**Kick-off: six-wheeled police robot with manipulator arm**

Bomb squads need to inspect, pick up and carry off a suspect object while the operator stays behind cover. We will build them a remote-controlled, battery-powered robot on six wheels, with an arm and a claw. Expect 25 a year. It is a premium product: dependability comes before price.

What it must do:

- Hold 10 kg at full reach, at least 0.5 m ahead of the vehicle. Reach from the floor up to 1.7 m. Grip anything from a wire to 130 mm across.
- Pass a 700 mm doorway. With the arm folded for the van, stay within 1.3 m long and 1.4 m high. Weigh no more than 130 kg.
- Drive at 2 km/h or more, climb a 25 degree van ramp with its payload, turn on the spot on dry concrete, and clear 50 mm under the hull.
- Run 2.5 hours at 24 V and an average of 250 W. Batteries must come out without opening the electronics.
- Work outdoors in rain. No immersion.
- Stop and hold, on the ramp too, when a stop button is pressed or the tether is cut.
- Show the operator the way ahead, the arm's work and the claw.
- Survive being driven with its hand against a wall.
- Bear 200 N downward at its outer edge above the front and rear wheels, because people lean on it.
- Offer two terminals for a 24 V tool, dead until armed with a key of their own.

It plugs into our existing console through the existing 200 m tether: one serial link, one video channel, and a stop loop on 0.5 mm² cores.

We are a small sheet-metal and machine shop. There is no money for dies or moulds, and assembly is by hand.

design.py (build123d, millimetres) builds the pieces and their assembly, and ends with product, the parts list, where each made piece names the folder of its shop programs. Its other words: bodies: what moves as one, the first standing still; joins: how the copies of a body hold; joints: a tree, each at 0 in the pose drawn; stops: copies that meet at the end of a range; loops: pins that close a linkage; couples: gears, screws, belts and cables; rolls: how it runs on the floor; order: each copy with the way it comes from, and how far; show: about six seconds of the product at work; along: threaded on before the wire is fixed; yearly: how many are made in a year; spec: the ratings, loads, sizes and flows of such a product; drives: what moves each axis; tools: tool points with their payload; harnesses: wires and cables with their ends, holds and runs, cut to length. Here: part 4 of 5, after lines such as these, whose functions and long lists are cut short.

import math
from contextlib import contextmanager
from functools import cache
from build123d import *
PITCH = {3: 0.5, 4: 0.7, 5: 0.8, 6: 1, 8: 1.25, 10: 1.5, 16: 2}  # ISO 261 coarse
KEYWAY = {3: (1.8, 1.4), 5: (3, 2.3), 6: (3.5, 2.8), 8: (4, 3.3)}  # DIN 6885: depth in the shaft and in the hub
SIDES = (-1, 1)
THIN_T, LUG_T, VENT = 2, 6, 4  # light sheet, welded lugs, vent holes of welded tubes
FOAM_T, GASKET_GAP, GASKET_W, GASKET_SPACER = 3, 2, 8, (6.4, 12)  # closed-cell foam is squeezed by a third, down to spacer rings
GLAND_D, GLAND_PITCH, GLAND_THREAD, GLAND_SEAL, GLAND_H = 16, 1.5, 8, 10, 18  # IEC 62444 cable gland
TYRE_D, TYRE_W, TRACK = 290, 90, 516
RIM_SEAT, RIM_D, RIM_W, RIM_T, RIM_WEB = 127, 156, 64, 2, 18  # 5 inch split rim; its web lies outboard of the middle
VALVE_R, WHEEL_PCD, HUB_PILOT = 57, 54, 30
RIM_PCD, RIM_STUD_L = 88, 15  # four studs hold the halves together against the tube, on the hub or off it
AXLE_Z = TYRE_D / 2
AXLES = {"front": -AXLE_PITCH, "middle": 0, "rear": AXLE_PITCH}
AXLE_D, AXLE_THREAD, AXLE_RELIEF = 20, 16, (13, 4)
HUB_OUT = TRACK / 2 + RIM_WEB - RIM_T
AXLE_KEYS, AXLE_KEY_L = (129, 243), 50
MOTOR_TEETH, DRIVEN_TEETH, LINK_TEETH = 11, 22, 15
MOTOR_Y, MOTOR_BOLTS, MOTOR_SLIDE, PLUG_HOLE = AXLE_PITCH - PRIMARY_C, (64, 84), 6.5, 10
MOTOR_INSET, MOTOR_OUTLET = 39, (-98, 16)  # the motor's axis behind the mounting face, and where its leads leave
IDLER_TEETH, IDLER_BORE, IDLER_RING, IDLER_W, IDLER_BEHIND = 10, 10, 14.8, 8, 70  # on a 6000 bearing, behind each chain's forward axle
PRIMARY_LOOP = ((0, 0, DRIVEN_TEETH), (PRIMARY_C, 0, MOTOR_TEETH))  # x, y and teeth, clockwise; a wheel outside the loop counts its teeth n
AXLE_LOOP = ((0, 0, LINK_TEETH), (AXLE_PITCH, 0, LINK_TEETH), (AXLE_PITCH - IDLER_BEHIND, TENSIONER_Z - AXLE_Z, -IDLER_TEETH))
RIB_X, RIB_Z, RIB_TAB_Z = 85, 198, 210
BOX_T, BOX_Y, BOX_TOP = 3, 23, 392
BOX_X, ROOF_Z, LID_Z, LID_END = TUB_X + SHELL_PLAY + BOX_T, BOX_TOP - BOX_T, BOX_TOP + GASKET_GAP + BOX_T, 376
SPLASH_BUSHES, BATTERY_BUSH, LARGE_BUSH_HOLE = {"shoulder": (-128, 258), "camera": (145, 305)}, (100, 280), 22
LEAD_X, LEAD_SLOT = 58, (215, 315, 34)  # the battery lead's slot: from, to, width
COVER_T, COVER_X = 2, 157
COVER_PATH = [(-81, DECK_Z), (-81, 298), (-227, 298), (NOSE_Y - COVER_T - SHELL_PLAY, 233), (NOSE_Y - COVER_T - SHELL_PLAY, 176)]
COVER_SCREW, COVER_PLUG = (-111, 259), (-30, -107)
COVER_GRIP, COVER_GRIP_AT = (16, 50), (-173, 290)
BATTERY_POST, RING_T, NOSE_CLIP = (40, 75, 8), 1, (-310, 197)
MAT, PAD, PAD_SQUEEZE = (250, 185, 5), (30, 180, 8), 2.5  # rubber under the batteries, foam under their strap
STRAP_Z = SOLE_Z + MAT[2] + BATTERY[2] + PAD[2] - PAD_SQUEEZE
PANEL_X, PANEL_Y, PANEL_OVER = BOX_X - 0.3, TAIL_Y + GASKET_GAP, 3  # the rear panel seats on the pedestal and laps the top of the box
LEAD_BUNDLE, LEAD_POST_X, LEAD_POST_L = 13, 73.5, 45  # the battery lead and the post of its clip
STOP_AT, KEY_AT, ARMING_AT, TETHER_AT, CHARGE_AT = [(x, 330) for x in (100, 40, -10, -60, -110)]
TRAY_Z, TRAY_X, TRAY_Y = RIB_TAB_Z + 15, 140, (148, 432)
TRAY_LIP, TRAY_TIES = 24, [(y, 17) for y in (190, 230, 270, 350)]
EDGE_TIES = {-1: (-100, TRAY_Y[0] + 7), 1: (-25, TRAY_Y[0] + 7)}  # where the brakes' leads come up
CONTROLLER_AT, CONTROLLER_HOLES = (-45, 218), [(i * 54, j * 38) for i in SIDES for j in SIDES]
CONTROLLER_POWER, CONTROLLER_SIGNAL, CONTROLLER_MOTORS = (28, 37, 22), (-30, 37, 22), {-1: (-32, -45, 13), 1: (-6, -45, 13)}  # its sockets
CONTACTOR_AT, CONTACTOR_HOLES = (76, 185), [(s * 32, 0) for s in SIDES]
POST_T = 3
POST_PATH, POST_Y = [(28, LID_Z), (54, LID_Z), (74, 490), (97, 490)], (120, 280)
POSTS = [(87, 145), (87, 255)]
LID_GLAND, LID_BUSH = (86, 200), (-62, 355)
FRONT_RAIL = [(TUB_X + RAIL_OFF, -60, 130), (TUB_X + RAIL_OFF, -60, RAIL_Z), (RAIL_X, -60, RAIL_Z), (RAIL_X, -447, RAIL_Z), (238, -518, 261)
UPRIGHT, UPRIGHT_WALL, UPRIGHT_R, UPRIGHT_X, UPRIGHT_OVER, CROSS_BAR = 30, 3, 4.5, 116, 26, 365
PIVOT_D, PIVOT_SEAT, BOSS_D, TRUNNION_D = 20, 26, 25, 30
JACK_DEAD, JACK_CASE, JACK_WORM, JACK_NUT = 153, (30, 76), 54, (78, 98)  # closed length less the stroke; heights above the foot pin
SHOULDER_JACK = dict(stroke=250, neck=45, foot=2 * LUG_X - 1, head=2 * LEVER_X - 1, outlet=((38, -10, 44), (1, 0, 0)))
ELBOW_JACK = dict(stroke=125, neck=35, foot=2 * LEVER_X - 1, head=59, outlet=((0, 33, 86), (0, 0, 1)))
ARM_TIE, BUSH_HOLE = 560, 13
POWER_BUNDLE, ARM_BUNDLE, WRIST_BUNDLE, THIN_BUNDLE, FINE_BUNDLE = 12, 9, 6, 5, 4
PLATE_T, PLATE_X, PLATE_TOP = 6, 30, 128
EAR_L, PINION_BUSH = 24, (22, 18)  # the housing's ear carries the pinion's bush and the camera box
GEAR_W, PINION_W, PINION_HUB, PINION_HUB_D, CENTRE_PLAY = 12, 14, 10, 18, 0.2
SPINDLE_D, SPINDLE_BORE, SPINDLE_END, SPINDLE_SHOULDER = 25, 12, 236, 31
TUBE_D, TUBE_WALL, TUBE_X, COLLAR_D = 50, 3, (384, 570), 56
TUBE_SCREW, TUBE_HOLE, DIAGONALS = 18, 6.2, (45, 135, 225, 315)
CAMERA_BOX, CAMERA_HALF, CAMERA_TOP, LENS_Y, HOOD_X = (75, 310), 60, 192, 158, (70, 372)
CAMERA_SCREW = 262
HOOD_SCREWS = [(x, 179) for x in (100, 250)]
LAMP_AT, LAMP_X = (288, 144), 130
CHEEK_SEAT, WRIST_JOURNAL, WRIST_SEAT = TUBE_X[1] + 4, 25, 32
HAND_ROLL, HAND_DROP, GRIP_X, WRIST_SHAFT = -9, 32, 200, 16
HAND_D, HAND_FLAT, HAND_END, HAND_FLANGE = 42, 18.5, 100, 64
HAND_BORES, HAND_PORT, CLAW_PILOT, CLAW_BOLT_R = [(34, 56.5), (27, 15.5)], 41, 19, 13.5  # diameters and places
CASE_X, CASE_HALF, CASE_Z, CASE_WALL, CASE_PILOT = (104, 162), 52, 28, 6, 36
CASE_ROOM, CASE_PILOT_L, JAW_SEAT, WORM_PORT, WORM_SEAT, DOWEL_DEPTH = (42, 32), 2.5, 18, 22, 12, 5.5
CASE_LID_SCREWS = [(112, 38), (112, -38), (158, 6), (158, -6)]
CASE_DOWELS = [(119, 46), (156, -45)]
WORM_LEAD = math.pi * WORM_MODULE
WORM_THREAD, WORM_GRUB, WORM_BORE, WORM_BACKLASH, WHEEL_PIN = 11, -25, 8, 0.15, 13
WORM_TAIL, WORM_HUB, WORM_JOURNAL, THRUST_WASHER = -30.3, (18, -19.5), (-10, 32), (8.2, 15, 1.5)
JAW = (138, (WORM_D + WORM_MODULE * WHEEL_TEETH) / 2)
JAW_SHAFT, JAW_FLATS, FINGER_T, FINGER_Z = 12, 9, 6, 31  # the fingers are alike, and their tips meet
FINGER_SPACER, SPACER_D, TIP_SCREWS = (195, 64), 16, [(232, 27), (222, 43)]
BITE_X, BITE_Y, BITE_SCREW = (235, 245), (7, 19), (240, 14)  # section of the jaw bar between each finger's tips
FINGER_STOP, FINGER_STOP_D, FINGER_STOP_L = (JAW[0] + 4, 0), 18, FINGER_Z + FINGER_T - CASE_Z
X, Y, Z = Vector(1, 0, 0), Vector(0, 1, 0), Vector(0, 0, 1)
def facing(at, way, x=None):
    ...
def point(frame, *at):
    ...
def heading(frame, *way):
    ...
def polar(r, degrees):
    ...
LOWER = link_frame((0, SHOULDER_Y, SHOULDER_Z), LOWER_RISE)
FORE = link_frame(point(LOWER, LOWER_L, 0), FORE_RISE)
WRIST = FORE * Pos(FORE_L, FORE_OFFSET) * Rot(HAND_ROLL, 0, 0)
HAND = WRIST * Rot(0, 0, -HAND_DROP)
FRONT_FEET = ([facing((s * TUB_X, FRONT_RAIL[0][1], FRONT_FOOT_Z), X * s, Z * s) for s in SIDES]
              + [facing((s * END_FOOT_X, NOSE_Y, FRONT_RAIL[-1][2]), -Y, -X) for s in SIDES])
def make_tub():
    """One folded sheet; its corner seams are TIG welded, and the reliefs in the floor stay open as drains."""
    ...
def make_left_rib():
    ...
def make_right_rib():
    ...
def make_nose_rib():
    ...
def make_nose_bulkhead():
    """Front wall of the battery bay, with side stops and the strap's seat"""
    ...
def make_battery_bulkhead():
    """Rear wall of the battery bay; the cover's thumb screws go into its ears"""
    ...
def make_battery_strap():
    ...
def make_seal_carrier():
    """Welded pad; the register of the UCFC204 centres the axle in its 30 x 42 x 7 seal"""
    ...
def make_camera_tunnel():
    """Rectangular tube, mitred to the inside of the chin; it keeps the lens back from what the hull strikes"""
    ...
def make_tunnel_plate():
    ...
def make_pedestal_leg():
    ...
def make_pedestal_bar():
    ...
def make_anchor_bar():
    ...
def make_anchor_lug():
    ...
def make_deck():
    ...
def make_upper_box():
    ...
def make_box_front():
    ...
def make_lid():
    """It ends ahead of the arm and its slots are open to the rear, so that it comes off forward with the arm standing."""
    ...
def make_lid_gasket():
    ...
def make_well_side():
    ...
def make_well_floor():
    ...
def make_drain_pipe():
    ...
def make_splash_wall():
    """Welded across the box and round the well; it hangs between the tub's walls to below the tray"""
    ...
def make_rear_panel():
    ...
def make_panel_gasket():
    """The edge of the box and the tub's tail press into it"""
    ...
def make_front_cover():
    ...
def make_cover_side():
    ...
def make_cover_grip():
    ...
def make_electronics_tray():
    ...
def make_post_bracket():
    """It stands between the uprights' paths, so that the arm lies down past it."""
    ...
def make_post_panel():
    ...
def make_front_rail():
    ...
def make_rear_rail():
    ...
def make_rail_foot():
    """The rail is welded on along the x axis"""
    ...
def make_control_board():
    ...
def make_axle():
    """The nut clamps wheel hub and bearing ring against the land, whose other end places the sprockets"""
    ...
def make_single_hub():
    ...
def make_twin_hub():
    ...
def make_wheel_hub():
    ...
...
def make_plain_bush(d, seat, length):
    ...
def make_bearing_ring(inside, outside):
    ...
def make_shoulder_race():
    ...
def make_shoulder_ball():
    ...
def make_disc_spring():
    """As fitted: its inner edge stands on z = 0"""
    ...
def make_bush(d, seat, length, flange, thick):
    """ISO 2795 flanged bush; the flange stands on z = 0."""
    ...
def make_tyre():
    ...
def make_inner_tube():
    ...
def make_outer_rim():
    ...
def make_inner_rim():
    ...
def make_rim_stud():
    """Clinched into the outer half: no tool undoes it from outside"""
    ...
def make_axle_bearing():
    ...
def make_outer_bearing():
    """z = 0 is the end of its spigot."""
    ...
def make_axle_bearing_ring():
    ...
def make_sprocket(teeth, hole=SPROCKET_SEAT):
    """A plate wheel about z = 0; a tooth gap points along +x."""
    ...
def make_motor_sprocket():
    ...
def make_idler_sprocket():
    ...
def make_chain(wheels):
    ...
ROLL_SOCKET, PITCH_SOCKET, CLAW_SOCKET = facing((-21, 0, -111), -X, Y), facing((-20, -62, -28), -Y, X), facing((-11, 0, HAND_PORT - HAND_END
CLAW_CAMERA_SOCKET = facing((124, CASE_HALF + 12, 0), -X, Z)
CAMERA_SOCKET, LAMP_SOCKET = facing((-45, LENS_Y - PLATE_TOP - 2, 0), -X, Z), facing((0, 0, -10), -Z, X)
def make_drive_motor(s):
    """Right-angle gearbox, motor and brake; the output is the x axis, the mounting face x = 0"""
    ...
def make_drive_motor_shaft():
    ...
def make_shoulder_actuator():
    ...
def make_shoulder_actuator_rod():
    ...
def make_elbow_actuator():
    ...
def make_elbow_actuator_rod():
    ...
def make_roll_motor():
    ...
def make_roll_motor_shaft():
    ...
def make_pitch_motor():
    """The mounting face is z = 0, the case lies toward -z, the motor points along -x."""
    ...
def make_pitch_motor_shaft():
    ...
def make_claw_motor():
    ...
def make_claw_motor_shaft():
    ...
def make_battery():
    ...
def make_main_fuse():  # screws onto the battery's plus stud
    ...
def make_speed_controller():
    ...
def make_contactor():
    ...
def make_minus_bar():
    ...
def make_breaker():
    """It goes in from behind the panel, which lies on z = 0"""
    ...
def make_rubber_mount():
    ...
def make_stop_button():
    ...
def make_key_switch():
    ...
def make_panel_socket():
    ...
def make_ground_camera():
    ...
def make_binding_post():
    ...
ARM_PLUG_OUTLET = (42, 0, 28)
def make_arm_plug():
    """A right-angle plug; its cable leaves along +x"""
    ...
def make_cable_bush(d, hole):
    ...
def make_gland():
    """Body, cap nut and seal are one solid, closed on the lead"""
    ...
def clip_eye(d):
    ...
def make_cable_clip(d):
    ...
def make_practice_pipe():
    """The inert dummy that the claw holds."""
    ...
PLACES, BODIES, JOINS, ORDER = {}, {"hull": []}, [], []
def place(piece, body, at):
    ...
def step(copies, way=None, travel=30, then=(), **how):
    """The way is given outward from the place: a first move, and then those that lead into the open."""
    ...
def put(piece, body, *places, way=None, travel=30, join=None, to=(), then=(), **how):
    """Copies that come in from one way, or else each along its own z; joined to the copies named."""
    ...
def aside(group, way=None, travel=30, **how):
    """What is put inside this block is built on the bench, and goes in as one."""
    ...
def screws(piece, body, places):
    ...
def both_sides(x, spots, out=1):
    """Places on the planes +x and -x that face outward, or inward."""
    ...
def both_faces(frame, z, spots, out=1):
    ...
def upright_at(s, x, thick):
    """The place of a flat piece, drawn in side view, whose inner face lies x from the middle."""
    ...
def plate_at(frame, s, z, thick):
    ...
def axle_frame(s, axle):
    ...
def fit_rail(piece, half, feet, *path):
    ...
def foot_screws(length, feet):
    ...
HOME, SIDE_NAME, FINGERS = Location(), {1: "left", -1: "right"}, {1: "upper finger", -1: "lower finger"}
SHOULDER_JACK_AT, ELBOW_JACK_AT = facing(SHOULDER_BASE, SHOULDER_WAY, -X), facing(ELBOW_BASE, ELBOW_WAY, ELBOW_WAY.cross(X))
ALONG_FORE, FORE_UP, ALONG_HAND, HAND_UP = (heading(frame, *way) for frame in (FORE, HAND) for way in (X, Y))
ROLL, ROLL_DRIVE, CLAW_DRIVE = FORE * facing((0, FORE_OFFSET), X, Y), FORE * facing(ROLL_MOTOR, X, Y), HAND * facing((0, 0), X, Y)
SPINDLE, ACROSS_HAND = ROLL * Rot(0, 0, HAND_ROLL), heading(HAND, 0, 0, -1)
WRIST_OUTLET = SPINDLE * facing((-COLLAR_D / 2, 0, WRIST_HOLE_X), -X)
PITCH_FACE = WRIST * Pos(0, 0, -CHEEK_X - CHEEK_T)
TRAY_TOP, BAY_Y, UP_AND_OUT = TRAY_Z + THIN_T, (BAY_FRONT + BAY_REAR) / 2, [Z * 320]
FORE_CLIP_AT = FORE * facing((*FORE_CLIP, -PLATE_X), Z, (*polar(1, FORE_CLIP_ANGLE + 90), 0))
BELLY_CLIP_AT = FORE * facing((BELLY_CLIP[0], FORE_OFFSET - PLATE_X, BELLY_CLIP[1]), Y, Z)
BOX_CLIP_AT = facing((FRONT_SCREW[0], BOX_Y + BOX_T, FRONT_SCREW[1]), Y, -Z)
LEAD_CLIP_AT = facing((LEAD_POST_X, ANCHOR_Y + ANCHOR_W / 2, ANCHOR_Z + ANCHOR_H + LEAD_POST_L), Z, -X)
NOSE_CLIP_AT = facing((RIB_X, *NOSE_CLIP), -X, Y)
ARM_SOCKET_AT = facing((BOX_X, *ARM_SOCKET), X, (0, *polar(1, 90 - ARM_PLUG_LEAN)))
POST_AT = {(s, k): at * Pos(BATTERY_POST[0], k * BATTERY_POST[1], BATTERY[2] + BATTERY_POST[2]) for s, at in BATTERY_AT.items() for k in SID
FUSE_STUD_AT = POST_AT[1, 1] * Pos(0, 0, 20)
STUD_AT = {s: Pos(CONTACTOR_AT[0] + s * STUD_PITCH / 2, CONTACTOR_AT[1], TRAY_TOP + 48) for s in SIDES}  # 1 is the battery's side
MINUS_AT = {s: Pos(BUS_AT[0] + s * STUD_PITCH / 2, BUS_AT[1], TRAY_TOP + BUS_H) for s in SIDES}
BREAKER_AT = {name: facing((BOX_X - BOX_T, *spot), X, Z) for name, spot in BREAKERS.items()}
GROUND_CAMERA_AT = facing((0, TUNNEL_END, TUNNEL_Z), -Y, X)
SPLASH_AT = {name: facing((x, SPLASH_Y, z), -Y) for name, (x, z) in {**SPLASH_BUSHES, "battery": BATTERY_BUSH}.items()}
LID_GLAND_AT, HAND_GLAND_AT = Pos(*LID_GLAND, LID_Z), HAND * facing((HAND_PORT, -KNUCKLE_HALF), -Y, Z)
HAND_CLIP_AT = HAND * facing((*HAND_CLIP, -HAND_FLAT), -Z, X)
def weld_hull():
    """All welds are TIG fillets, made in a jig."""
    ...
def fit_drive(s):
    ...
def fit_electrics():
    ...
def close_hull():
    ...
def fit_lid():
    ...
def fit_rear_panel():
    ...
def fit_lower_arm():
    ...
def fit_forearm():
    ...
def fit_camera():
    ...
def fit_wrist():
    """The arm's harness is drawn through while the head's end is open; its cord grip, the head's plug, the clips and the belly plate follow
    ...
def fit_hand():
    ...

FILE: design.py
def build_claw():
    case = put("Claw case", "hand", HAND)
    put("Jaw bush", "hand", *[HAND * Pos(*jaw, -CASE_RIM) for jaw in JAWS], travel=55, join="press", to=case)
    put("Worm bush", "hand", CLAW_DRIVE * facing((0, 0, JAW[0] + 16), -Z), travel=60, join="press", to=case)
    put("Cover dowel", "hand", *[HAND * Pos(*spot, CASE_RIM - 4.5) for spot in CASE_DOWELS], join="press", to=case)
    for s, jaw in zip(SIDES, JAWS):
        with aside(f"{FINGERS[s]} shaft", -ACROSS_HAND, 75):
            put("Jaw shaft", FINGERS[s], HAND * Pos(*jaw))
            wheel = put("Worm wheel", FINGERS[s], HAND * Pos(*jaw) * Rot(0, 0, WHEEL_PHASE), travel=65)
            put("Wheel cross pin", FINGERS[s], HAND * facing((jaw[0], jaw[1] - 10, WHEEL_PIN), Y), join="press", to=wheel)
    face = CLAW_DRIVE * Pos(0, 0, HAND_END)
    with aside("claw motor", -ALONG_HAND, 60, lead=WORM_LEAD, at=tuple(HAND.position)):
        put("Claw motor disc", "hand", face)
        step([place("Claw motor", "hand", face), place("Claw motor shaft", "worm", face)], -ALONG_HAND)
        screws("Countersunk screw M3x10", "hand", [face * Pos(*polar(CLAW_BOLT_R, a), 6) for a in DIAGONALS])
        put("Thrust washer", "hand", face * Pos(0, 0, 6))
        with aside("worm", ALONG_HAND):
            worm = put("Worm", "worm", CLAW_DRIVE * Pos(0, 0, JAW[0]))
            put("Worm journal", "worm", CLAW_DRIVE * Pos(0, 0, JAW[0] + WORM_JOURNAL[0]), join="press", to=worm)
        screws("Set screw M5x6", "worm", [CLAW_DRIVE * facing((WORM_HUB[0] / 2, 0, JAW[0] + WORM_GRUB), X)])
    with aside("claw cover", -ACROSS_HAND):
        cover = put("Claw cover", "hand", HAND * Pos(0, 0, CASE_RIM))
        put("Jaw bush", "hand", *[HAND * facing((*jaw, CASE_RIM), -Z) for jaw in JAWS], join="press", to=cover)
    screws("Button screw M4x12", "hand", [HAND * Pos(*spot, CASE_Z) for spot in CASE_LID_SCREWS])
    put("Finger stop", "hand", *both_faces(HAND, CASE_Z, [FINGER_STOP]))
    screws("Button screw M6x16", "hand", both_faces(HAND, CASE_Z + FINGER_STOP_L, [FINGER_STOP]))


def fit_finger(s):
    finger, frame, plate, tip = FINGERS[s], HAND * Rot(90 - 90 * s, 0, 0), FINGER_Z + FINGER_T, FINGER_Z + 2 * FINGER_T
    for k in SIDES:
        out = ACROSS_HAND * (-s * k)
        with aside(f"{finger}, {SIDE_NAME[-s * k]} side", path=[tuple(out * 7), tuple(HAND_UP * (90 * s))]):
            put("Finger plate", finger, plate_at(frame, k, FINGER_Z, FINGER_T))
            put("Finger tip", finger, plate_at(frame, k, plate, FINGER_T), way=out)
            screws("Cap screw M4x12", finger, [frame * facing((*spot, k * tip), Z * k) for spot in TIP_SCREWS])
    put("Finger spacer", finger, frame * Pos(*FINGER_SPACER), way=HAND_UP * s)
    put("Jaw bar", finger, frame, way=ALONG_HAND)
    screws("Cap screw M4x12", finger, both_faces(frame, tip, [BITE_SCREW]))
    put("Jaw washer", finger, *both_faces(frame, plate, [JAW]))
    screws("Button screw M5x12", finger, both_faces(frame, plate + 1.2, [JAW]))
    screws("Button screw M5x16", finger, both_faces(frame, plate, [FINGER_SPACER]))


def fit_wheel(s, axle):
    wheel, frame = f"{SIDE_NAME[s]} {axle} wheel", axle_frame(s, axle)
    web, middle = frame * Pos(0, 0, TRACK / 2 + RIM_WEB), frame * Pos(0, 0, TRACK / 2) * Rot(0, 0, 135)
    studs = [web * Rot(0, 0, 90 * k) * Pos(RIM_PCD / 2, 0) for k in range(4)]
    put("Axle key", wheel, frame * facing((AXLE_D / 2 - KEYWAY[6][0], 0, AXLE_KEYS[1]), X, Z))
    with aside(wheel, X * s, 100):
        put("Wheel hub", wheel, frame)
        with aside(f"{wheel} rim", X * s, 70):
            put("Inner rim half", wheel, web * Rot(180, 0, 0))
            with aside(f"{wheel} tyre", X * s, 70):
                put("Tyre", wheel, middle)
                put("Inner tube", wheel, middle, in_place="threaded")  # tucked in flat and then inflated
            with aside(f"{wheel} outer half", X * s):
                half = put("Outer rim half", wheel, web)
                put("Rim stud", wheel, *[at * Pos(0, 0, RIM_T) for at in studs], join="press", to=half)
            put("Lock nut M6", wheel, *[at * facing((0, 0, -RIM_T), -Z, Y) for at in studs], travel=70)
        screws("Cap screw M8x16", wheel, [web * Pos(*polar(WHEEL_PCD / 2, 90 * k), RIM_T) for k in range(4)])
    put("Axle washer", wheel, frame * Pos(0, 0, HUB_OUT + 5))
    put("Lock nut M16", wheel, frame * Pos(0, 0, HUB_OUT + 8))


def finish_off():
    put("Camera hood", "forearm", FORE, way=FORE_UP)
    screws("Button screw M4x8", "forearm", both_faces(FORE, CAMERA_HALF + 2, HOOD_SCREWS))
    fit_rail("Front rail", FRONT_RAIL, FRONT_FEET, (0, 0, 200))
    foot_screws(12, FRONT_FEET)
    with aside("front cover", Z, 120):
        cover = put("Front cover", "hull", HOME)
        for s in SIDES:
            side = put("Cover side", "hull", upright_at(s, COVER_X - COVER_T, COVER_T), way=X * s, join="weld", to=cover)
            put("Cover grip", "hull", facing((s * COVER_X, *COVER_GRIP_AT), Z, X * s), way=X * s, join="weld", to=side)
        put("Hole plug", "hull", Pos(*COVER_PLUG, COVER_PATH[1][1]), join="press", to=cover)
    screws("Thumb screw M6x12", "hull", both_sides(COVER_X, [COVER_SCREW]))
    for s in SIDES:
        for axle in AXLES:
            fit_wheel(s, axle)
    fit_finger(-1)
    put("Practice pipe", "pipe", HAND * Pos(GRIP_X, 0), way=HAND_UP, travel=100)
    fit_finger(1)


weld_hull()
fit_drive(-1)
fit_drive(1)
fit_electrics()
close_hull()
fit_lower_arm()
fit_forearm()
fit_lid()
fit_rear_panel()
fit_camera()
fit_wrist()
fit_hand()
finish_off()

# ---------------------------------------------------------------- wiring
SENSOR = ["+5V", "GND"]
ARM_PINS = {"roll": ["ROLL_A", "ROLL_B", "VAUX", "BRAKE", *SENSOR, "ROLL_QA", "ROLL_QB"], "pitch": ["PITCH_A", "PITCH_B", *SENSOR, "PITCH_POT"],
            "lamp": ["LAMPS", "GND"], "camera": ["+12V", "GND", "ARM_VIDEO"], "claw": [*SENSOR, "CLAW_QA", "CLAW_QB", "CLAW_A", "CLAW_B"],
            "claw_camera": ["+12V", "GND", "CLAW_VIDEO"]}
ARM_NETS = sum(ARM_PINS.values(), [])
BOARD_PLUGS = {  # family, place on the board, nets from pin 1 on; only the brakes' two are alike, and may be swapped
    "J1": ("Mega-Fit", (82, -54), ["VBAT", "VMOT", "GND", "VMOT"]),
    "J2": ("Micro-Fit", (20, -56), ["CONTACTOR", "GND"]),
    "J3": ("Micro-Fit", (-20, -56), ["SPEED", "GND", "ENABLE", None, None, None]),
    "J4": ("Micro-Fit", (98, -38), ["+12V", "GND", "LOW_VIDEO", None]),
    "J5": ("Mini-Fit", (-84, -54), ["SH_A", None, "SH_B", *SENSOR, "SH_POT"]),
    "J6": ("Mini-Fit", (-84, 54), [*SENSOR, "EL_POT", None, "EL_A", None, None, "EL_B"]),
    "J7": ("Mini-Fit", (-22, 54), ["VBAT", "GND", "+24V", "CHAIN", "VBAT", "KEY", "GND", "LINK_A", "LINK_B", "GND", "VIDEO", "STOP", "TOOL", "ARMED"]),
    "J8": ("Mini-Fit", (20, 54), ["POSTS", "GND"]),
    "J9": ("Micro-Fit", (72, 54), ARM_NETS[:24]),
    "J10": ("Mini-Fit", (-64, -55), ["ENABLE", "GND", None, None]),
    "J11": ("Mini-Fit", (-46, -55), ["ENABLE", "GND", None, None]),
    "J12": ("Micro-Fit", (96, -5), ARM_NETS[24:] + [None] * 5),
}
GAUGES = {  # wire and lasting current of the arm's nets
    "ROLL_A": ("AWG22 flex red", 1), "ROLL_B": ("AWG22 flex blue", 1), "PITCH_A": ("AWG22 flex red", 1.9), "PITCH_B": ("AWG22 flex blue", 1.9),
    "CLAW_A": ("AWG24 flex red", 0.9), "CLAW_B": ("AWG24 flex blue", 0.9), "VAUX": ("AWG26 flex brown", 0.2), "BRAKE": ("AWG26 flex grey", 0.2),
    "SH_A": ("AWG18 flex red", 6), "SH_B": ("AWG18 flex blue", 6), "EL_A": ("AWG18 flex red", 6), "EL_B": ("AWG18 flex blue", 6),
    "+5V": ("AWG26 flex orange", 0.03), "+12V": ("AWG26 flex violet", 0.17), "LAMPS": ("AWG26 flex yellow", 0.83), "GND": ("AWG26 flex black", 0.2),
}
CONTROLLER, CONTACTOR = (Pos(*at, TRAY_TOP) for at in (CONTROLLER_AT, CONTACTOR_AT))
LAMP_PLUG = (212, 146, -36)
ARM_VIDEO_PIN, CLAW_VIDEO_PIN = (ARM_NETS.index(net) + 1 for net in ("ARM_VIDEO", "CLAW_VIDEO"))


def end(copy, by, at, **more):
    return {"on": copy, "by": by, "at": at.position, "out": heading(at, *Z), "row": heading(at, *X), **more}


def inline(by, at, body, mate):
    return {"by": by, "body": body, "mates": mate, "at": at.position, "out": heading(at, *Z), "row": heading(at, *X)}


def lug(copy, stud, out, above=0):
    return {"on": copy, "by": "ring M6", "at": point(stud, 0, 0, above * RING_T), "out": out, "row": Z}


def breaker_tab(name, s):
    """s is -1 for the line's side and 1 for the load's."""
    return end(f"{name} breaker-1", "spade 6.3", BREAKER_AT[name] * facing((9 * s, 0, -32), -Z, X))


def on_board(ref, **more):
    return {"board": "Control board-1", "ref": ref, **more}


def behind_panel(copy, by, at, depth, pitch):
    return end(copy, by, facing((at[0], PANEL_Y + BOX_T - depth, at[1]), -Y, X), pitch=pitch)


def clip(copy, at, d, **more):
    return {"by": copy, "at": point(at, *clip_eye(d)), "along": heading(at, *Y), **more}


def fork(at, along, frame=HOME):
    return {"at": point(frame, *at), "along": heading(frame, *along)}


def bush(copy, at, **more):
    return {"by": copy, **fork((0, 0, -2), Z, at), **more}


def gland(copy, at, **more):
    return {"by": copy, **fork((0, 0, (GLAND_SEAL + GLAND_H) / 2), Z, at), **more}


def tie(copy, at, along, frame=HOME):
    return {"tie": copy, **fork(at, along, frame)}


def tray_tie(s, k, d):
    return tie("Electronics tray-1", (s * (TRAY_X - THIN_T - d / 2), TRAY_TIES[k][0], TRAY_Z + TRAY_LIP - 3), Y)


def covered(cover, *via):
    return {"via": list(via), "cover": cover}


def cores(nets, first, second, start=1):
    """One wire for each net that is named; at the second end the pins are numbered without gaps."""
    named = [(pin, net) for pin, net in enumerate(nets, start) if net]
    return [[net, f"{first}.{pin}", f"{second}.{k}", *GAUGES.get(net, ("AWG26 flex white", 0.01))] for k, (pin, net) in enumerate(named, 1)]


def coax(net, first, a, second, b):
    """A video line from pin a to pin b; its screen lies on the pin before each."""
    return {"kind": "75 ohm flexible mini coax", "d": 1.8, "from": first, "to": second,
            "cores": [[net, f"{a}", f"{b}", "white", 0.01], ["GND", f"{a - 1}", f"{b - 1}", "screen", 0.2]]}


def beside_coax(wires):
    return [wire for pin, wire in enumerate(wires, 1) if not {pin, pin + 1} & {ARM_VIDEO_PIN, CLAW_VIDEO_PIN}]


def lead(name, after, first, second, via, *wires, **holds):
    """A harness from one end to one other."""
    return {"name": name, "after": after, "ends": {"a": first, "b": second}, "holds": holds, "wires": list(wires),
            "runs": [via if isinstance(via, dict) else ["a", *via, "b"]]}


def drive_lead(s, ref, tie_hole, power, brake):
    """The armature's wires go to the speed controller, the brake's to the board."""
    side = SIDE_NAME[s]
    return {"name": f"{side.title()} drive", "after": "@electronics",
            "ends": {"motor": end(f"{side.title()} drive motor-1", "lead", Pos(s * (RIB_X - MOTOR_INSET), MOTOR_Y, AXLE_Z) * Pos(0, *MOTOR_OUTLET)),
                     "power": end("Speed controller-1", "Powerpole 2", CONTROLLER * facing(CONTROLLER_MOTORS[s], -Y, X), keyed="by colour and reach"),
                     "brake": on_board(ref, keyed="not at all: both sockets carry the same nets")},
            "holds": {"edge": tie("Electronics tray-1", (EDGE_TIES[s][0], TRAY_Y[0] + 2, TRAY_Z - THIN_BUNDLE / 2), X), "tray": tray_tie(-1, tie_hole, THIN_BUNDLE)},
            "runs": [covered("sleeve", "motor", *power, "power"), covered("sleeve", "motor", *brake, "brake")],
            "wires": [[f"{side.upper()}_A", "motor.1", "power.1", "AWG12 silicone red", 28], [f"{side.upper()}_B", "motor.2", "power.2", "AWG12 silicone black", 28],
                      ["ENABLE", "motor.3", "brake.1", "AWG20 silicone white", 0.5], ["GND", "motor.4", "brake.2", "AWG20 silicone grey", 0.5]]}


def arm_wires():
    wires = []
    for load, nets in ARM_PINS.items():
        wires += cores(nets, "plug", load, len(wires) + 1)
    return wires


# Rails, with every load at its rating; the silicone wires bear 68 A (AWG8), 51 A (AWG10) and 38 A (AWG12)
#   BAT    24 V, 55 A: two batteries in series, 60 A slow fuse on the plus stud, to the contactor; back from the minus bar
#   DRIVE  24 V, 36 A: behind the contactor, to the speed controller, which limits each motor to 28 A
#   VMOT   24 V, 17.5 A: behind the contactor and the 20 A breaker, to the board's bridges and the brakes; 19.1 A return with +24V
#   VBAT   24 V, 4 A: always live, 8 A breaker, to the key switch and the charging socket
#   +24V   1.6 A: behind the key and a 2.5 A resetting fuse; coils, lamps, and the converters to +12V (0.35 A, cameras) and +5V (0.15 A)
#   ENABLE 24 V, 1 A: from VMOT through a 1.5 A resetting fuse and K7; it lifts both drive brakes and enables the speed controller
#   VAUX   24 V, 0.2 A: from VMOT through a 0.5 A resetting fuse; the roll brake, which thus falls in with the contactor
#   TOOL   24 V, 0.5 A, or a pulse of 3.5 A into 2 ohm: from VMOT through a 1.1 A resetting fuse, the arming key, K2, 4.7 ohm and K3
# Stop chain: key, stop button, and relays K8 and K1 lie in series with the coils of the contactor and of K7.
# The console's stop breaks the coil of K8, so that the tether's loop carries only 17 mA.
# Whichever opens, the brakes fall in and the controller is disabled, even while the motors, run by a slope, still feed the rail;
# until they stand, a diode from VMOT to VBAT leads their current to the battery. The processor reads CHAIN and ENABLE.
# K1 and K2 hang on monostables, and fall out 0.1 s after the processor's pulses cease. At rest K3 shorts the posts.
# Loads and inputs
#   drive motors                       speed controller, commanded through J3       Left drive, Right drive, Drive signal
#   drive brakes                       relay K7                                     Right drive, J10; Left drive, J11
#   shoulder motor, potentiometer      PWM bridge, sensed and limited to 6 A; PF0   Shoulder actuator, J5
#   elbow motor, potentiometer         PWM bridge, sensed and limited to 6 A; PF1   Elbow actuator, J6
#   roll motor, brake, encoder         PWM bridge, MOSFET; PE4, PE5; count in FRAM  Arm socket and Arm, J9
#   pitch motor, potentiometer         PWM bridge; PF2                              Arm socket and Arm, J9
#   claw motor, encoder                PWM bridge; PE6, PE7; count in FRAM          Arm socket and Arm, J9
#   lamps; arm and ground camera       relay K4; video relay K5                     Lamps and Arm, J9; Battery, J4
#   claw camera                        video relay K6                               Arm socket and Arm, J12
#   binding posts                      arming key, relays K2 and K3                 Rear panel, J7; Posts, J8
HARNESSES = [
    drive_lead(-1, "J10", 1, [100, (-70, 136, 215)], [95, "edge", 114, (-114, 142, 228), (-120, 160, 242), "tray", 130]),
    drive_lead(1, "J11", 2, [160, (10, 138, 186), (-35, 140, 190), (-55, 136, 210)], [110, "edge", 200, (-65, 144, 220), (-95, 143, 232), (-112, 170, 248), "tray", 125]),
    lead("Battery link", "@battery strap", lug("Battery-1", POST_AT[-1, 1], X), lug("Battery-2", POST_AT[1, -1], -X), [198, (0, BAY_Y - BATTERY_POST[1], STRAP_Z + 10)], ["LINK", "a.1", "b.1", "AWG8 silicone black", 55]),
    *[lead(f"{name} feed", "@box", lug("Contactor-1", STUD_AT[s], Y, 1), breaker_tab(name, -1), [length], [net, "a.1", "b.1", "AWG10 silicone red", amps])
      for s, name, length, net, amps in ((1, "Key", 105, "BAT", 4), (-1, "Arm", 150, "DRIVE", 17.5))],
    {"name": "Board supply", "after": "@box",
     "ends": {"board": on_board("J1"), "minus": lug("Minus bar-1", MINUS_AT[-1], Y, 1), "key": breaker_tab("Key", 1), "arm": breaker_tab("Arm", 1)},
     "holds": {},
     "runs": [["board", 130, "key"], ["board", 115, "arm"], ["board", 80, "minus"]],
     "wires": [["VBAT", "board.1", "key.1", "AWG16 silicone orange", 4], ["VMOT", "board.2", "arm.1", "AWG12 silicone red", 17.5],
               ["GND", "board.3", "minus.1", "AWG12 silicone black", 19.1]]},
    {"name": "Drive supply", "after": "@electronics",
     "ends": {"drive": end("Speed controller-1", "XT90", CONTROLLER * Pos(*CONTROLLER_POWER)), "switched": lug("Contactor-1", STUD_AT[-1], (-0.8, 0.6, 0)),
              "minus": lug("Minus bar-1", MINUS_AT[-1], -X)},
     "holds": {},
     "runs": [["drive", 120, "switched"], ["drive", 145, "minus"]],
     "wires": [["GND", "minus.1", "drive.1", "AWG8 silicone black", 36], ["DRIVE", "switched.1", "drive.2", "AWG8 silicone red", 36]]},
    lead("Contactor coil", "@electronics", on_board("J2"), end("Contactor-1", "lead", CONTACTOR * facing((-24, 0, 14), -X, Y)), [145, (22, 230, 248)],
         ["CONTACTOR", "a.1", "b.1", "AWG22 yellow", 0.3], ["GND", "a.2", "b.2", "AWG22 black", 0.3]),
    lead("Drive signal", "@electronics", on_board("J3"), end("Speed controller-1", "Micro-Fit 2x2", CONTROLLER * Pos(*CONTROLLER_SIGNAL)), covered("twisted", "a", 95, "b"),
         ["SPEED", "a.1", "b.1", "AWG24 white", 0.01], ["GND", "a.2", "b.2", "AWG24 black", 0.01], ["ENABLE", "a.3", "b.3", "AWG24 yellow", 0.01]),
    {"name": "Battery", "after": "@box",
     "ends": {"plus": lug("Main fuse-1", FUSE_STUD_AT, -X), "minus": lug("Battery-1", POST_AT[-1, -1], X), "live": lug("Contactor-1", STUD_AT[1], -Y),
              "bar": lug("Minus bar-1", MINUS_AT[1], (0.6, -0.8, 0)),
              "camera": end("Ground camera-1", "lead", GROUND_CAMERA_AT * facing((*polar(9, 60), -30), (*polar(1, 60), 0), Z)), "board": on_board("J4")},
     "holds": {"bay": fork((LEAD_X, -90, 263), Y), "box": clip("Large cable clip-1", LEAD_CLIP_AT, LEAD_BUNDLE), "tray": tray_tie(1, 0, THIN_BUNDLE),
               "nose": clip("Small cable clip-1", NOSE_CLIP_AT, THIN_BUNDLE), "front": clip("Small cable clip-2", BOX_CLIP_AT, THIN_BUNDLE),
               "wall": bush("Large cable bush-1", SPLASH_AT["battery"], after="Large cable bush-1"), "side": bush("Cable bush-3", SPLASH_AT["camera"])},
     "runs": [["plus", 50, "bay"], ["minus", 168, (0, -112, 262), "bay"], covered("grey sleeve", "bay", 130, "box"), covered("grey sleeve", "box", 105, "wall"),
              ["wall", 54, "live"], ["wall", 145, (114, 175, 262), (111, 215, 247), "bar"],
              ["camera", 125, "nose", 268, (80, -297, 240), (76, -262, 268), (62, -170, 250), "bay"],
              ["box", 195, (50, 85, 325), (40, 62, 362), "front", 145, (145, 60, 335), "side", 96, "tray", 165, "board"]],
     "wires": [["BAT", "plus.1", "live.1", "AWG8 silicone red", 55], ["GND", "minus.1", "bar.1", "AWG8 silicone black", 55]],
     "cables": [{"kind": "3x0.25 screened cable", "d": 4.8, "from": "board", "to": "camera",
                 "cores": [["+12V", "1", "1", "brown", 0.1], ["GND", "2", "2", "blue", 0.1], ["LOW_VIDEO", "3", "3", "white", 0.01]]}]},
    lead("Shoulder actuator", "Anchor pin-1", on_board("J5", fitted_in_place=True), end("Shoulder actuator-1", "lead", SHOULDER_JACK_AT * facing(*SHOULDER_JACK["outlet"])),
         covered("sleeve", "a", 150, "tray", 70, "wall", 115, "b"), *cores(BOARD_PLUGS["J5"][2], "a", "b"),
         tray=tray_tie(-1, 0, THIN_BUNDLE), wall=bush("Cable bush-2", SPLASH_AT["shoulder"])),
    {"name": "Arm socket", "after": "@box",
     "ends": {"board": on_board("J9"), "video": on_board("J12"), "socket": end("Arm socket-1", "lead", ARM_SOCKET_AT * facing((0, 0, -20), -Z, X))},
     "holds": {"tray": tray_tie(1, 3, ARM_BUNDLE)},
     "runs": [covered("braid", "board", 110, "tray", 262, (128, 240, 285), (112, 188, 335), "socket"), ["video", 110, (112, 385, 275), "tray"]],
     "wires": [*beside_coax(cores(BOARD_PLUGS["J9"][2], "board", "socket")), ["+12V", "video.1", f"socket.{CLAW_VIDEO_PIN - 2}", *GAUGES["+12V"]]],
     "cables": [coax("ARM_VIDEO", "board", ARM_VIDEO_PIN, "socket", ARM_VIDEO_PIN), coax("CLAW_VIDEO", "video", 3, "socket", CLAW_VIDEO_PIN)]},

    {"name": "Posts", "after": "@lid",
     "ends": {"board": on_board("J8", fitted_in_place=True),
              **{f"post{k}": end(f"Binding post-{k}", "solder", facing((*spot, POST_PATH[-1][1] + POST_T - 18), -Z, X)) for k, spot in enumerate(POSTS, 1)}},
     "holds": {"lid": gland("Cable gland-1", LID_GLAND_AT)},
     "runs": [covered("sleeve", "board", 315, (70, 330, 320), (*LID_GLAND, LID_Z - 30), "lid"), ["lid", 90, "post1"], ["lid", 90, "post2"]],
     "wires": [["POSTS", "board.1", "post1.1", "AWG20 red", 0.5], ["GND", "board.2", "post2.1", "AWG20 black", 0.5]]},
    lead("Elbow actuator", "Crank pin-1", on_board("J6", fitted_in_place=True), end("Elbow actuator-1", "lead", ELBOW_JACK_AT * facing(*ELBOW_JACK["outlet"])),
         covered("white braid", "a", 155, "lid", 255, (-64, 360, 480), (-82, 410, 490), "foot", 146, "low", 146, "middle", 171, "top", 285,
                 point(LOWER, 648, 26, 96), point(LOWER, 640, -5, 65), "b"),
         *cores(BOARD_PLUGS["J6"][2], "a", "b"), lid=bush("Cable bush-1", Pos(*LID_BUSH, BOX_TOP)),
         **{name: tie("Upright-2", (x, (UPRIGHT + THIN_BUNDLE) / 2, UPRIGHT_X - 6), X, LOWER) for name, x in (("foot", 160), ("low", 305), ("middle", 450), ("top", 620))}),
    {"name": "Rear panel", "after": "@lid",
     "ends": {"board": on_board("J7"), "stop": behind_panel("Emergency stop button-1", "ferrule", STOP_AT, 40, 10), "key": behind_panel("Key switch-1", "ferrule", KEY_AT, 40, 10),
              "arming": behind_panel("Arming switch-1", "ferrule", ARMING_AT, 40, 10),
              "tether": behind_panel("Tether socket-1", "solder", TETHER_AT, 20, 2.5), "charge": behind_panel("Charging socket-1", "solder", CHARGE_AT, 20, 8)},
     "holds": {"fan": fork((-25, 358, 305), Z)},
     "runs": [covered("braid", "board", 80, "fan"), *[["fan", length, name] for name, length in (("stop", 155), ("key", 90), ("arming", 55), ("tether", 85), ("charge", 125))]],
     "wires": [["VBAT", "board.1", "charge.1", "AWG18 orange", 4], ["GND", "board.2", "charge.2", "AWG18 black", 4],
               ["VBAT", "board.5", "key.1", "AWG18 orange", 1.6], ["KEY", "board.6", "key.2", "AWG18 red", 1.6],
               ["+24V", "board.3", "stop.1", "AWG20 brown", 0.3], ["STOP", "board.12", "stop.2", "AWG20 yellow", 0.3],
               ["STOP", "stop.2", "tether.1", "AWG20 yellow", 0.02], ["CHAIN", "board.4", "tether.2", "AWG20 yellow", 0.02],
               ["TOOL", "board.13", "arming.1", "AWG20 violet", 0.5], ["ARMED", "board.14", "arming.2", "AWG20 violet", 0.5]],
     "cables": [{"kind": "1x2x0.25 screened twisted pair", "d": 3.3, "from": "board", "to": "tether",
                 "cores": [["LINK_A", "8", "4", "green", 0.02], ["LINK_B", "9", "5", "blue", 0.02], ["GND", "7", "3", "screen", 0.02]]},
                coax("VIDEO", "board", 11, "tether", 7)]},
    {"name": "Lamps", "after": "@camera",
     "ends": {"plug": inline("JST SM 2", FORE * facing(LAMP_PLUG, X, Z), "forearm", "Arm.lamp"),
              **{f"lamp{k}": end(f"Lamp-{k}", "lead", FORE * facing((*LAMP_AT, s * CAMERA_HALF), Z * s, X) * LAMP_SOCKET) for k, s in enumerate(SIDES, 1)}},
     "holds": {},
     "runs": [["plug", 75, "lamp1"], ["plug", 145, point(FORE, 265, 181, 0), "lamp2"]],
     "wires": [[net, f"plug.{pin}", f"lamp{k}.{pin}", GAUGES[net][0], 0.42] for k in (1, 2) for pin, net in enumerate(ARM_PINS["lamp"], 1)]},
    {"name": "Arm", "after": "@wrist",
     "ends": {"plug": end("Arm socket-1", "M23 30", ARM_SOCKET_AT * facing(ARM_PLUG_OUTLET, X, Y), drawn="Arm plug-1"),
              "roll": end("Roll motor-1", "Micro-Fit 2x4", ROLL_DRIVE * ROLL_SOCKET),
              "pitch": end("Pitch motor-1", "M8 5", PITCH_FACE * PITCH_SOCKET, fitted_in_place=True, after="@wrist cheek"),
              "claw": end("Claw motor-1", "CLIK-Mate 6", CLAW_DRIVE * Pos(0, 0, HAND_END) * CLAW_SOCKET, fitted_in_place=True, after="@wrist cheek"),
              "claw_camera": end("Claw camera-1", "M8 3", HAND * CLAW_CAMERA_SOCKET, fitted_in_place=True, after="@wrist cheek"),
              "camera": end("Arm camera-1", "JST XH 3", FORE * Pos(CAMERA_SCREW, PLATE_TOP + THIN_T) * CAMERA_SOCKET, fitted_in_place=True),
              "lamp": inline("JST SM 2", FORE * facing(LAMP_PLUG, -X, Z), "forearm", "Lamps.plug")},
     "holds": {"upright": tie("Upright-1", (ARM_TIE, 8, -UPRIGHT_X - (UPRIGHT + ARM_BUNDLE) / 2), X, LOWER),
               "elbow": clip("Cable clip-1", FORE_CLIP_AT, ARM_BUNDLE, after="Cable clip-1"), "belly": clip("Wrist cable clip-1", BELLY_CLIP_AT, WRIST_BUNDLE, after="@belly plate"),
               "wrist": bush("Wrist cable bush-1", WRIST_OUTLET, after="Wrist cable bush-1"), "hand": gland("Cable gland-2", HAND_GLAND_AT, after="Cable gland-2"),
               "knuckle": clip("Hand cable clip-1", HAND_CLIP_AT, FINE_BUNDLE, after="Hand cable clip-1"),
               "motor": fork((85, 68, -12), (1, -0.8, 0.3), FORE), "hood": fork((150, LENS_Y - 6, 0), X, FORE)},
     "runs": [covered("black braid", "plug", 710, (172, 250, 640), "upright", 285, point(LOWER, 660, 52, -85), point(FORE, -22, 44, -26), "elbow", 75, "motor"),
              ["motor", 42, "roll"], covered("black braid", "motor", 100, "belly"),
              ["belly", 464, point(ROLL, 0, 0, SPINDLE_END), point(ROLL, 0, 0, TUBE_X[1]), "wrist"],
              covered("sleeve", "wrist", 135, "pitch"), covered("sleeve", "wrist", 165, point(WRIST, -35, -85, 6), "hand"), ["hand", 24, "claw"],
              covered("sleeve", "wrist", 200, point(WRIST, -15, -66, -18), "knuckle", 80, "claw_camera"),
              covered("black braid", "elbow", 200, point(FORE, 42, 130, -8), point(FORE, CAMERA_BOX[0], LENS_Y - 8, 0), "hood"),
              ["hood", 70, "camera"], ["hood", 70, "lamp"]],
     "wires": beside_coax(arm_wires()), "cables": [coax("ARM_VIDEO", "plug", ARM_VIDEO_PIN, "camera", 3), coax("CLAW_VIDEO", "plug", CLAW_VIDEO_PIN, "claw_camera", 3)]},
]


# ---------------------------------------------------------------- the product
SHEET, BAR, STEEL, C45 = "aluminium 5052-H32", "aluminium 6061-T6", "mild steel S235", "steel C45"
FRAME_STEEL = "structural steel S355"
GEAR_STEEL, HARD_ALLOY = "case-hardening steel 16MnCr5", "aluminium 7075-T6"
HULL_PAINT, PALE_PAINT, RAIL_PAINT, ARM_PAINT = "#b9b2a0 paint", "#d3ccbb paint", "#a9a391 paint", "#1d1e1a paint"
BRIGHT, DARK, GREY, BRONZED = "aluminium", "#1f2022 anodised aluminium", "#5b5f5c anodised aluminium", "#3d3526 anodised aluminium"
UCFL204 = "two-bolt flanged ball bearing UCFL204, bore 20, 12.8 kN"
UCFC204 = "piloted four-bolt flanged ball bearing UCFC204, bore 20, 12.8 kN"
GE17 = "spherical plain bearing GE17 UK-2RS, 17 x 30 x 14, PTFE lined, sealed, 22 kN"
IDLER = "idler sprocket ISO 606 08B-1, 10 hardened teeth, on a sealed ball bearing, bore 10, 4.7 kN"
DRIVE_MOTOR = "sealed right-angle gear motor 24 V 350 W, 30:1, 100 rpm, 28 N m, with 1 N m spring brake and suppression capacitors"
ACTUATOR = "electric linear actuator 24 V 6 A, {} N, {} mm/s, stroke {stroke}, self-locking worm that holds 10 kN, settable end switches, 10k potentiometer"
SHOULDER_ACTUATOR, ELBOW_ACTUATOR = ACTUATOR.format(4000, 12, **SHOULDER_JACK), ACTUATOR.format(5000, 9.5, **ELBOW_JACK)
DOWEL = "hardened dowel pin {} m6 x {}, ISO 8734"
ROLL_GEARMOTOR = "planetary gear motor 42 mm, 24 V, 300:1, 10 rpm, 8 N m, with encoder and brake"
PITCH_GEARMOTOR = "worm gear motor 24 V 45 W, 750:1, 4 rpm, 30 N m, self-locking, sealed, endless 10k potentiometer"
CLAW_GEARMOTOR = "planetary gear motor 32 mm, 24 V, 246:1, 36 rpm, 3 N m, with encoder"
LAMP = "spot lamp 24 V 10 W, 46 mm, on a hollow M10 stalk"


def made(folder, material, finish, **more):
    return {"folder": folder, "material": material, "finish": finish, **more}


def bought(name, material, finish, grams, *threads, **more):
    return {"bought": name, "material": material, "finish": finish, "grams": grams, **({"threads": list(threads)} if threads else {}), **more}


def thread(d, start, end, male=False, pitch=None):
    return {"male": male, "d": d, "pitch": pitch or PITCH[d], "from": start, "to": end}


def panel_thread(d, pitch, length=12):
    return thread(d, (0, 0, 0), (0, 0, -length), True, pitch)


def joint(name, on, moves, at, axis, span=None, kind="hinge", **more):
    return {"name": name, "type": kind, "on": on, "moves": moves, "at": tuple(at), "axis": tuple(axis), **({"range": span} if span else {}), **more}


def stroke(jack, base, eye):
    out = (eye - base).length - jack["stroke"] - JACK_DEAD
    return -out, jack["stroke"] - out


def chain_couples(k, side):
    """k is 0 on the right and 1 on the left; each side has four axle sprockets, two axle chains and two idlers."""
    front, middle_out, middle_in, rear = (f"Axle sprocket-{4 * k + n}" for n in (1, 2, 3, 4))
    return [{"follows": f"{side} motor shaft", "drive": f"{side} rear wheel", "between": [f"Motor sprocket-{k + 1}", f"Driven sprocket-{k + 1}"], "belt": f"Primary chain-{k + 1}"},
            {"follows": f"{side} middle wheel", "drive": f"{side} rear wheel", "between": [middle_in, rear], "belt": f"Axle chain-{2 * k + 1}"},
            {"follows": f"{side} front wheel", "drive": f"{side} middle wheel", "between": [front, middle_out], "belt": f"Axle chain-{2 * k + 2}"},
            {"follows": f"{side} rear idler", "drive": f"{side} rear wheel", "between": [f"Idler sprocket-{2 * k + 2}", rear], "belt": f"Axle chain-{2 * k + 1}", "crossed": True},
            {"follows": f"{side} front idler", "drive": f"{side} middle wheel", "between": [f"Idler sprocket-{2 * k + 1}", middle_out], "belt": f"Axle chain-{2 * k + 2}", "crossed": True}]


WHEELS = [(f"{SIDE_NAME[s]} {axle} wheel", (s * TRACK / 2, y, AXLE_Z)) for s in SIDES for axle, y in AXLES.items()]

if __name__ == "__main__":
    assembly = Compound(children=[
        *[at * make_tub() for at in PLACES["Tub"]],  # Tub
        *[at * make_left_rib() for at in PLACES["Left rib"]],  # Left rib
        *[at * make_right_rib() for at in PLACES["Right rib"]],  # Right rib
        *[at * make_nose_rib() for at in PLACES["Nose rib"]],  # Nose rib
        *[at * make_nose_bulkhead() for at in PLACES["Nose bulkhead"]],  # Nose bulkhead
        *[at * make_battery_bulkhead() for at in PLACES["Battery bulkhead"]],  # Battery bulkhead
        *[at * make_battery_strap() for at in PLACES["Battery strap"]],  # Battery strap
        *[at * make_seal_carrier() for at in PLACES["Seal carrier"]],  # Seal carrier
        *[at * make_pedestal_leg() for at in PLACES["Pedestal leg"]],  # Pedestal leg
        *[at * make_pedestal_bar() for at in PLACES["Pedestal bar"]],  # Pedestal bar
        *[at * make_anchor_bar() for at in PLACES["Anchor bar"]],  # Anchor bar
        *[at * make_anchor_lug() for at in PLACES["Anchor lug"]],  # Anchor lug
        *[at * make_deck() for at in PLACES["Deck"]],  # Deck
        *[at * make_upper_box() for at in PLACES["Upper box"]],  # Upper box
        *[at * make_box_front() for at in PLACES["Box front"]],  # Box front
        *[at * make_lid() for at in PLACES["Lid"]],  # Lid
        *[at * make_rear_panel() for at in PLACES["Rear panel"]],  # Rear panel
        *[at * make_front_cover() for at in PLACES["Front cover"]],  # Front cover
        *[at * make_cover_side() for at in PLACES["Cover side"]],  # Cover side
        *[at * make_electronics_tray() for at in PLACES["Electronics tray"]],  # Electronics tray
        *[at * make_post_bracket() for at in PLACES["Post bracket"]],  # Post bracket
        *[at * make_post_panel() for at in PLACES["Post panel"]],  # Post panel
        *[at * make_front_rail() for at in PLACES["Front rail"]],  # Front rail
        *[at * make_rear_rail() for at in PLACES["Rear rail"]],  # Rear rail
        *[at * make_control_board() for at in PLACES["Control board"]],  # Control board
        *[at * make_axle() for at in PLACES["Axle"]],  # Axle
        *[at * make_wheel_hub() for at in PLACES["Wheel hub"]],  # Wheel hub
        *[at * make_front_tensioner() for at in PLACES["Front tensioner"]],  # Front tensioner
        *[at * make_rear_tensioner() for at in PLACES["Rear tensioner"]],  # Rear tensioner
        *[at * make_pivot_block() for at in PLACES["Pivot block"]],  # Pivot block
        *[at * make_upright() for at in PLACES["Upright"]],  # Upright
        *[at * make_cross_bar() for at in PLACES["Cross bar"]],  # Cross bar
        *[at * make_trunnion() for at in PLACES["Trunnion"]],  # Trunnion
        *[at * make_elbow_boss() for at in PLACES["Elbow boss"]],  # Elbow boss
        *[at * make_shoulder_lever() for at in PLACES["Shoulder lever"]],  # Shoulder lever
        *[at * make_anchor_pin() for at in PLACES["Anchor pin"]],  # Anchor pin
        *[at * make_lever_pin() for at in PLACES["Lever pin"]],  # Lever pin
        *[at * make_crank_pin() for at in PLACES["Crank pin"]],  # Crank pin
        *[at * make_elbow_pin() for at in PLACES["Elbow pin"]],  # Elbow pin
        *[at * make_elbow_hub() for at in PLACES["Elbow hub"]],  # Elbow hub
        *[at * make_elbow_plate() for at in PLACES["Elbow plate"]],  # Elbow plate
        *[at * make_elbow_strap() for at in PLACES["Elbow strap"]],  # Elbow strap
        *[at * make_roll_housing() for at in PLACES["Roll housing"]],  # Roll housing
        *[at * make_roll_motor_plate() for at in PLACES["Roll motor plate"]],  # Roll motor plate
        *[at * make_camera_bearer() for at in PLACES["Camera bearer"]],  # Camera bearer
        *[at * make_belly_plate() for at in PLACES["Belly plate"]],  # Belly plate
        *[at * make_roll_spindle() for at in PLACES["Roll spindle"]],  # Roll spindle
        *[at * make_roll_gear() for at in PLACES["Roll gear"]],  # Roll gear
        *[at * make_roll_pinion() for at in PLACES["Roll pinion"]],  # Roll pinion
        *[at * make_forearm_tube() for at in PLACES["Forearm tube"]],  # Forearm tube
        *[at * make_wrist_head() for at in PLACES["Wrist head"]],  # Wrist head
        *[at * make_wrist_cheek() for at in PLACES["Wrist cheek"]],  # Wrist cheek
        *[at * make_motor_cheek() for at in PLACES["Motor cheek"]],  # Motor cheek
        *[at * make_camera_box() for at in PLACES["Camera box"]],  # Camera box
        *[at * make_camera_hood() for at in PLACES["Camera hood"]],  # Camera hood
        *[at * make_hand_housing() for at in PLACES["Hand housing"]],  # Hand housing
        *[at * make_claw_motor_disc() for at in PLACES["Claw motor disc"]],  # Claw motor disc
        *[at * make_claw_case() for at in PLACES["Claw case"]],  # Claw case
        *[at * make_claw_cover() for at in PLACES["Claw cover"]],  # Claw cover
        *[at * make_jaw_shaft() for at in PLACES["Jaw shaft"]],  # Jaw shaft
        *[at * make_finger_plate() for at in PLACES["Finger plate"]],  # Finger plate
        *[at * make_finger_tip() for at in PLACES["Finger tip"]],  # Finger tip
        *[at * make_finger_spacer() for at in PLACES["Finger spacer"]],  # Finger spacer
        *[at * make_rail_foot() for at in PLACES["Rail foot"]],  # Rail foot
        *[at * make_lamp_plate() for at in PLACES["Lamp plate"]],  # Lamp plate
        *[at * make_camera_tunnel() for at in PLACES["Camera tunnel"]],  # Camera tunnel
        *[at * make_tunnel_plate() for at in PLACES["Tunnel plate"]],  # Tunnel plate
        *[at * make_well_side() for at in PLACES["Well side"]],  # Well side
        *[at * make_well_floor() for at in PLACES["Well floor"]],  # Well floor
        *[at * make_cover_grip() for at in PLACES["Cover grip"]],  # Cover grip
        *[at * make_single_hub() for at in PLACES["Single sprocket hub"]],  # Single sprocket hub
        *[at * make_twin_hub() for at in PLACES["Twin sprocket hub"]],  # Twin sprocket hub
        *[at * make_wall_doubler() for at in PLACES["Wall doubler"]],  # Wall doubler
        *[at * make_tensioner_plate() for at in PLACES["Tensioner plate"]],  # Tensioner plate
        *[at * make_lever_bridge() for at in PLACES["Lever bridge"]],  # Lever bridge
        *[at * make_stay() for at in PLACES["Stay"]],  # Stay
        *[at * make_roll_spacer() for at in PLACES["Roll spacer"]],  # Roll spacer
        *[at * make_finger_stop() for at in PLACES["Finger stop"]],  # Finger stop
        *[at * make_jaw_bar() for at in PLACES["Jaw bar"]],  # Jaw bar
        *[at * make_clutch_cone() for at in PLACES["Clutch cone"]],  # Clutch cone
        *[at * make_clutch_cap() for at in PLACES["Clutch cap"]],  # Clutch cap
        *[at * make_splash_wall() for at in PLACES["Splash wall"]],  # Splash wall
        *[at * make_drain_pipe() for at in PLACES["Drain pipe"]],  # Drain pipe
        *[at * make_lid_gasket() for at in PLACES["Lid gasket"]],  # Lid gasket
        *[at * make_panel_gasket() for at in PLACES["Panel gasket"]],  # Panel gasket
        *[at * make_worm_journal() for at in PLACES["Worm journal"]],  # Worm journal
        *[at * make_practice_pipe() for at in PLACES["Practice pipe"]],  # Practice pipe
        *[at * make_tyre() for at in PLACES["Tyre"]],  # Tyre
        *[at * make_inner_tube() for at in PLACES["Inner tube"]],  # Inner tube
        *[at * make_outer_rim() for at in PLACES["Outer rim half"]],  # Outer rim half
        *[at * make_inner_rim() for at in PLACES["Inner rim half"]],  # Inner rim half
        *[at * make_rim_stud() for at in PLACES["Rim stud"]],  # Rim stud
        *[at * make_axle_bearing() for at in PLACES["Axle bearing"]],  # Axle bearing
        *[at * make_axle_bearing_ring() for at in PLACES["Axle bearing inner ring"]],  # Axle bearing inner ring
        *[at * make_outer_bearing() for at in PLACES["Outer bearing"]],  # Outer bearing
        *[at * make_axle_bearing_ring() for at in PLACES["Outer bearing inner ring"]],  # Outer bearing inner ring
        *[at * make_axle_seal() for at in PLACES["Axle seal"]],  # Axle seal
        *[at * make_motor_sprocket() for at in PLACES["Motor sprocket"]],  # Motor sprocket
        *[at * make_sprocket(DRIVEN_TEETH) for at in PLACES["Driven sprocket"]],  # Driven sprocket
        *[at * make_sprocket(LINK_TEETH) for at in PLACES["Axle sprocket"]],  # Axle sprocket
        *[at * make_chain(PRIMARY_LOOP) for at in PLACES["Primary chain"]],  # Primary chain
        *[at * make_chain(AXLE_LOOP) for at in PLACES["Axle chain"]],  # Axle chain
        *[at * make_idler_sprocket() for at in PLACES["Idler sprocket"]],  # Idler sprocket
        *[at * make_ring(IDLER_BORE, IDLER_RING, IDLER_W) for at in PLACES["Idler inner ring"]],  # Idler inner ring
        *[at * make_drive_motor(1) for at in PLACES["Left drive motor"]],  # Left drive motor
        *[at * make_drive_motor(-1) for at in PLACES["Right drive motor"]],  # Right drive motor
        *[at * make_drive_motor_shaft() for at in PLACES["Drive motor shaft"]],  # Drive motor shaft
        *[at * make_shoulder_actuator() for at in PLACES["Shoulder actuator"]],  # Shoulder actuator
        *[at * make_shoulder_actuator_rod() for at in PLACES["Shoulder actuator rod"]],  # Shoulder actuator rod
        *[at * make_elbow_actuator() for at in PLACES["Elbow actuator"]],  # Elbow actuator
        *[at * make_elbow_actuator_rod() for at in PLACES["Elbow actuator rod"]],  # Elbow actuator rod
        *[at * make_roll_motor() for at in PLACES["Roll motor"]],  # Roll motor
        *[at * make_roll_motor_shaft() for at in PLACES["Roll motor shaft"]],  # Roll motor shaft
        *[at * make_pitch_motor() for at in PLACES["Pitch motor"]],  # Pitch motor
        *[at * make_pitch_motor_shaft() for at in PLACES["Pitch motor shaft"]],  # Pitch motor shaft
        *[at * make_claw_motor() for at in PLACES["Claw motor"]],  # Claw motor
        *[at * make_claw_motor_shaft() for at in PLACES["Claw motor shaft"]],  # Claw motor shaft
        *[at * make_worm() for at in PLACES["Worm"]],  # Worm
        *[at * make_worm_wheel() for at in PLACES["Worm wheel"]],  # Worm wheel
        *[at * make_bearing_ring(32.1, 47) for at in PLACES["Roll bearing outer ring"]],  # Roll bearing outer ring
        *[at * make_bearing_ring(SPINDLE_D, 32) for at in PLACES["Roll bearing inner ring"]],  # Roll bearing inner ring
        *[at * make_bush(PIVOT_D, PIVOT_SEAT, 20, 32, 3) for at in PLACES["Pivot bush"]],  # Pivot bush
        *[at * make_shoulder_race() for at in PLACES["Shoulder bearing"]],  # Shoulder bearing
        *[at * make_shoulder_ball() for at in PLACES["Shoulder bearing inner ring"]],  # Shoulder bearing inner ring
        *[at * make_disc_spring() for at in PLACES["Disc spring"]],  # Disc spring
        *[at * make_bush(WRIST_JOURNAL, WRIST_SEAT, 10, 39, 3) for at in PLACES["Wrist bush"]],  # Wrist bush
        *[at * make_bush(JAW_SHAFT, JAW_SEAT, 8, 24, 3) for at in PLACES["Jaw bush"]],  # Jaw bush
        *[at * make_bush(WORM_BORE, WORM_SEAT, 8, 16, 2) for at in PLACES["Worm bush"]],  # Worm bush
        *[at * make_plain_bush(PINION_HUB_D, *PINION_BUSH) for at in PLACES["Pinion bush"]],  # Pinion bush
        *[at * make_battery() for at in PLACES["Battery"]],  # Battery
        *[at * make_rubber_sheet(*MAT) for at in PLACES["Battery mat"]],  # Battery mat
        *[at * make_rubber_sheet(*PAD) for at in PLACES["Strap pad"]],  # Strap pad
        *[at * make_ring(*THRUST_WASHER) for at in PLACES["Thrust washer"]],  # Thrust washer
        *[at * make_clip_post() for at in PLACES["Clip post"]],  # Clip post
        *[at * make_cable_clip(LEAD_BUNDLE) for at in PLACES["Large cable clip"]],  # Large cable clip
        *[at * make_main_fuse() for at in PLACES["Main fuse"]],  # Main fuse
        *[at * make_speed_controller() for at in PLACES["Speed controller"]],  # Speed controller
        *[at * make_contactor() for at in PLACES["Contactor"]],  # Contactor
        *[at * make_minus_bar() for at in PLACES["Minus bar"]],  # Minus bar
        *[at * make_breaker() for at in PLACES["Key breaker"]],  # Key breaker
        *[at * make_breaker() for at in PLACES["Arm breaker"]],  # Arm breaker
        *[at * make_rubber_mount() for at in PLACES["Rubber mount"]],  # Rubber mount
        *[at * make_stop_button() for at in PLACES["Emergency stop button"]],  # Emergency stop button
        *[at * make_key_switch() for at in PLACES["Key switch"]],  # Key switch
        *[at * make_key_switch() for at in PLACES["Arming switch"]],  # Arming switch
        *[at * make_tether_eye() for at in PLACES["Tether eye"]],  # Tether eye
        *[at * make_panel_socket() for at in PLACES["Tether socket"]],  # Tether socket
        *[at * make_panel_socket() for at in PLACES["Charging socket"]],  # Charging socket
        *[at * make_ground_camera() for at in PLACES["Ground camera"]],  # Ground camera
        *[at * make_binding_post() for at in PLACES["Binding post"]],  # Binding post
        *[at * make_panel_socket() for at in PLACES["Arm socket"]],  # Arm socket
        *[at * make_arm_plug() for at in PLACES["Arm plug"]],  # Arm plug
        *[at * make_cable_bush(THIN_BUNDLE, BUSH_HOLE) for at in PLACES["Cable bush"]],  # Cable bush
        *[at * make_cable_bush(WRIST_BUNDLE, BUSH_HOLE) for at in PLACES["Wrist cable bush"]],  # Wrist cable bush
        *[at * make_cable_bush(POWER_BUNDLE, LARGE_BUSH_HOLE) for at in PLACES["Large cable bush"]],  # Large cable bush
        *[at * make_gland() for at in PLACES["Cable gland"]],  # Cable gland
        *[at * make_ring(*GASKET_SPACER, GASKET_GAP) for at in PLACES["Gasket spacer"]],  # Gasket spacer
        *[at * make_panel_nut(8, 11) for at in PLACES["Panel nut M8"]],  # Panel nut M8
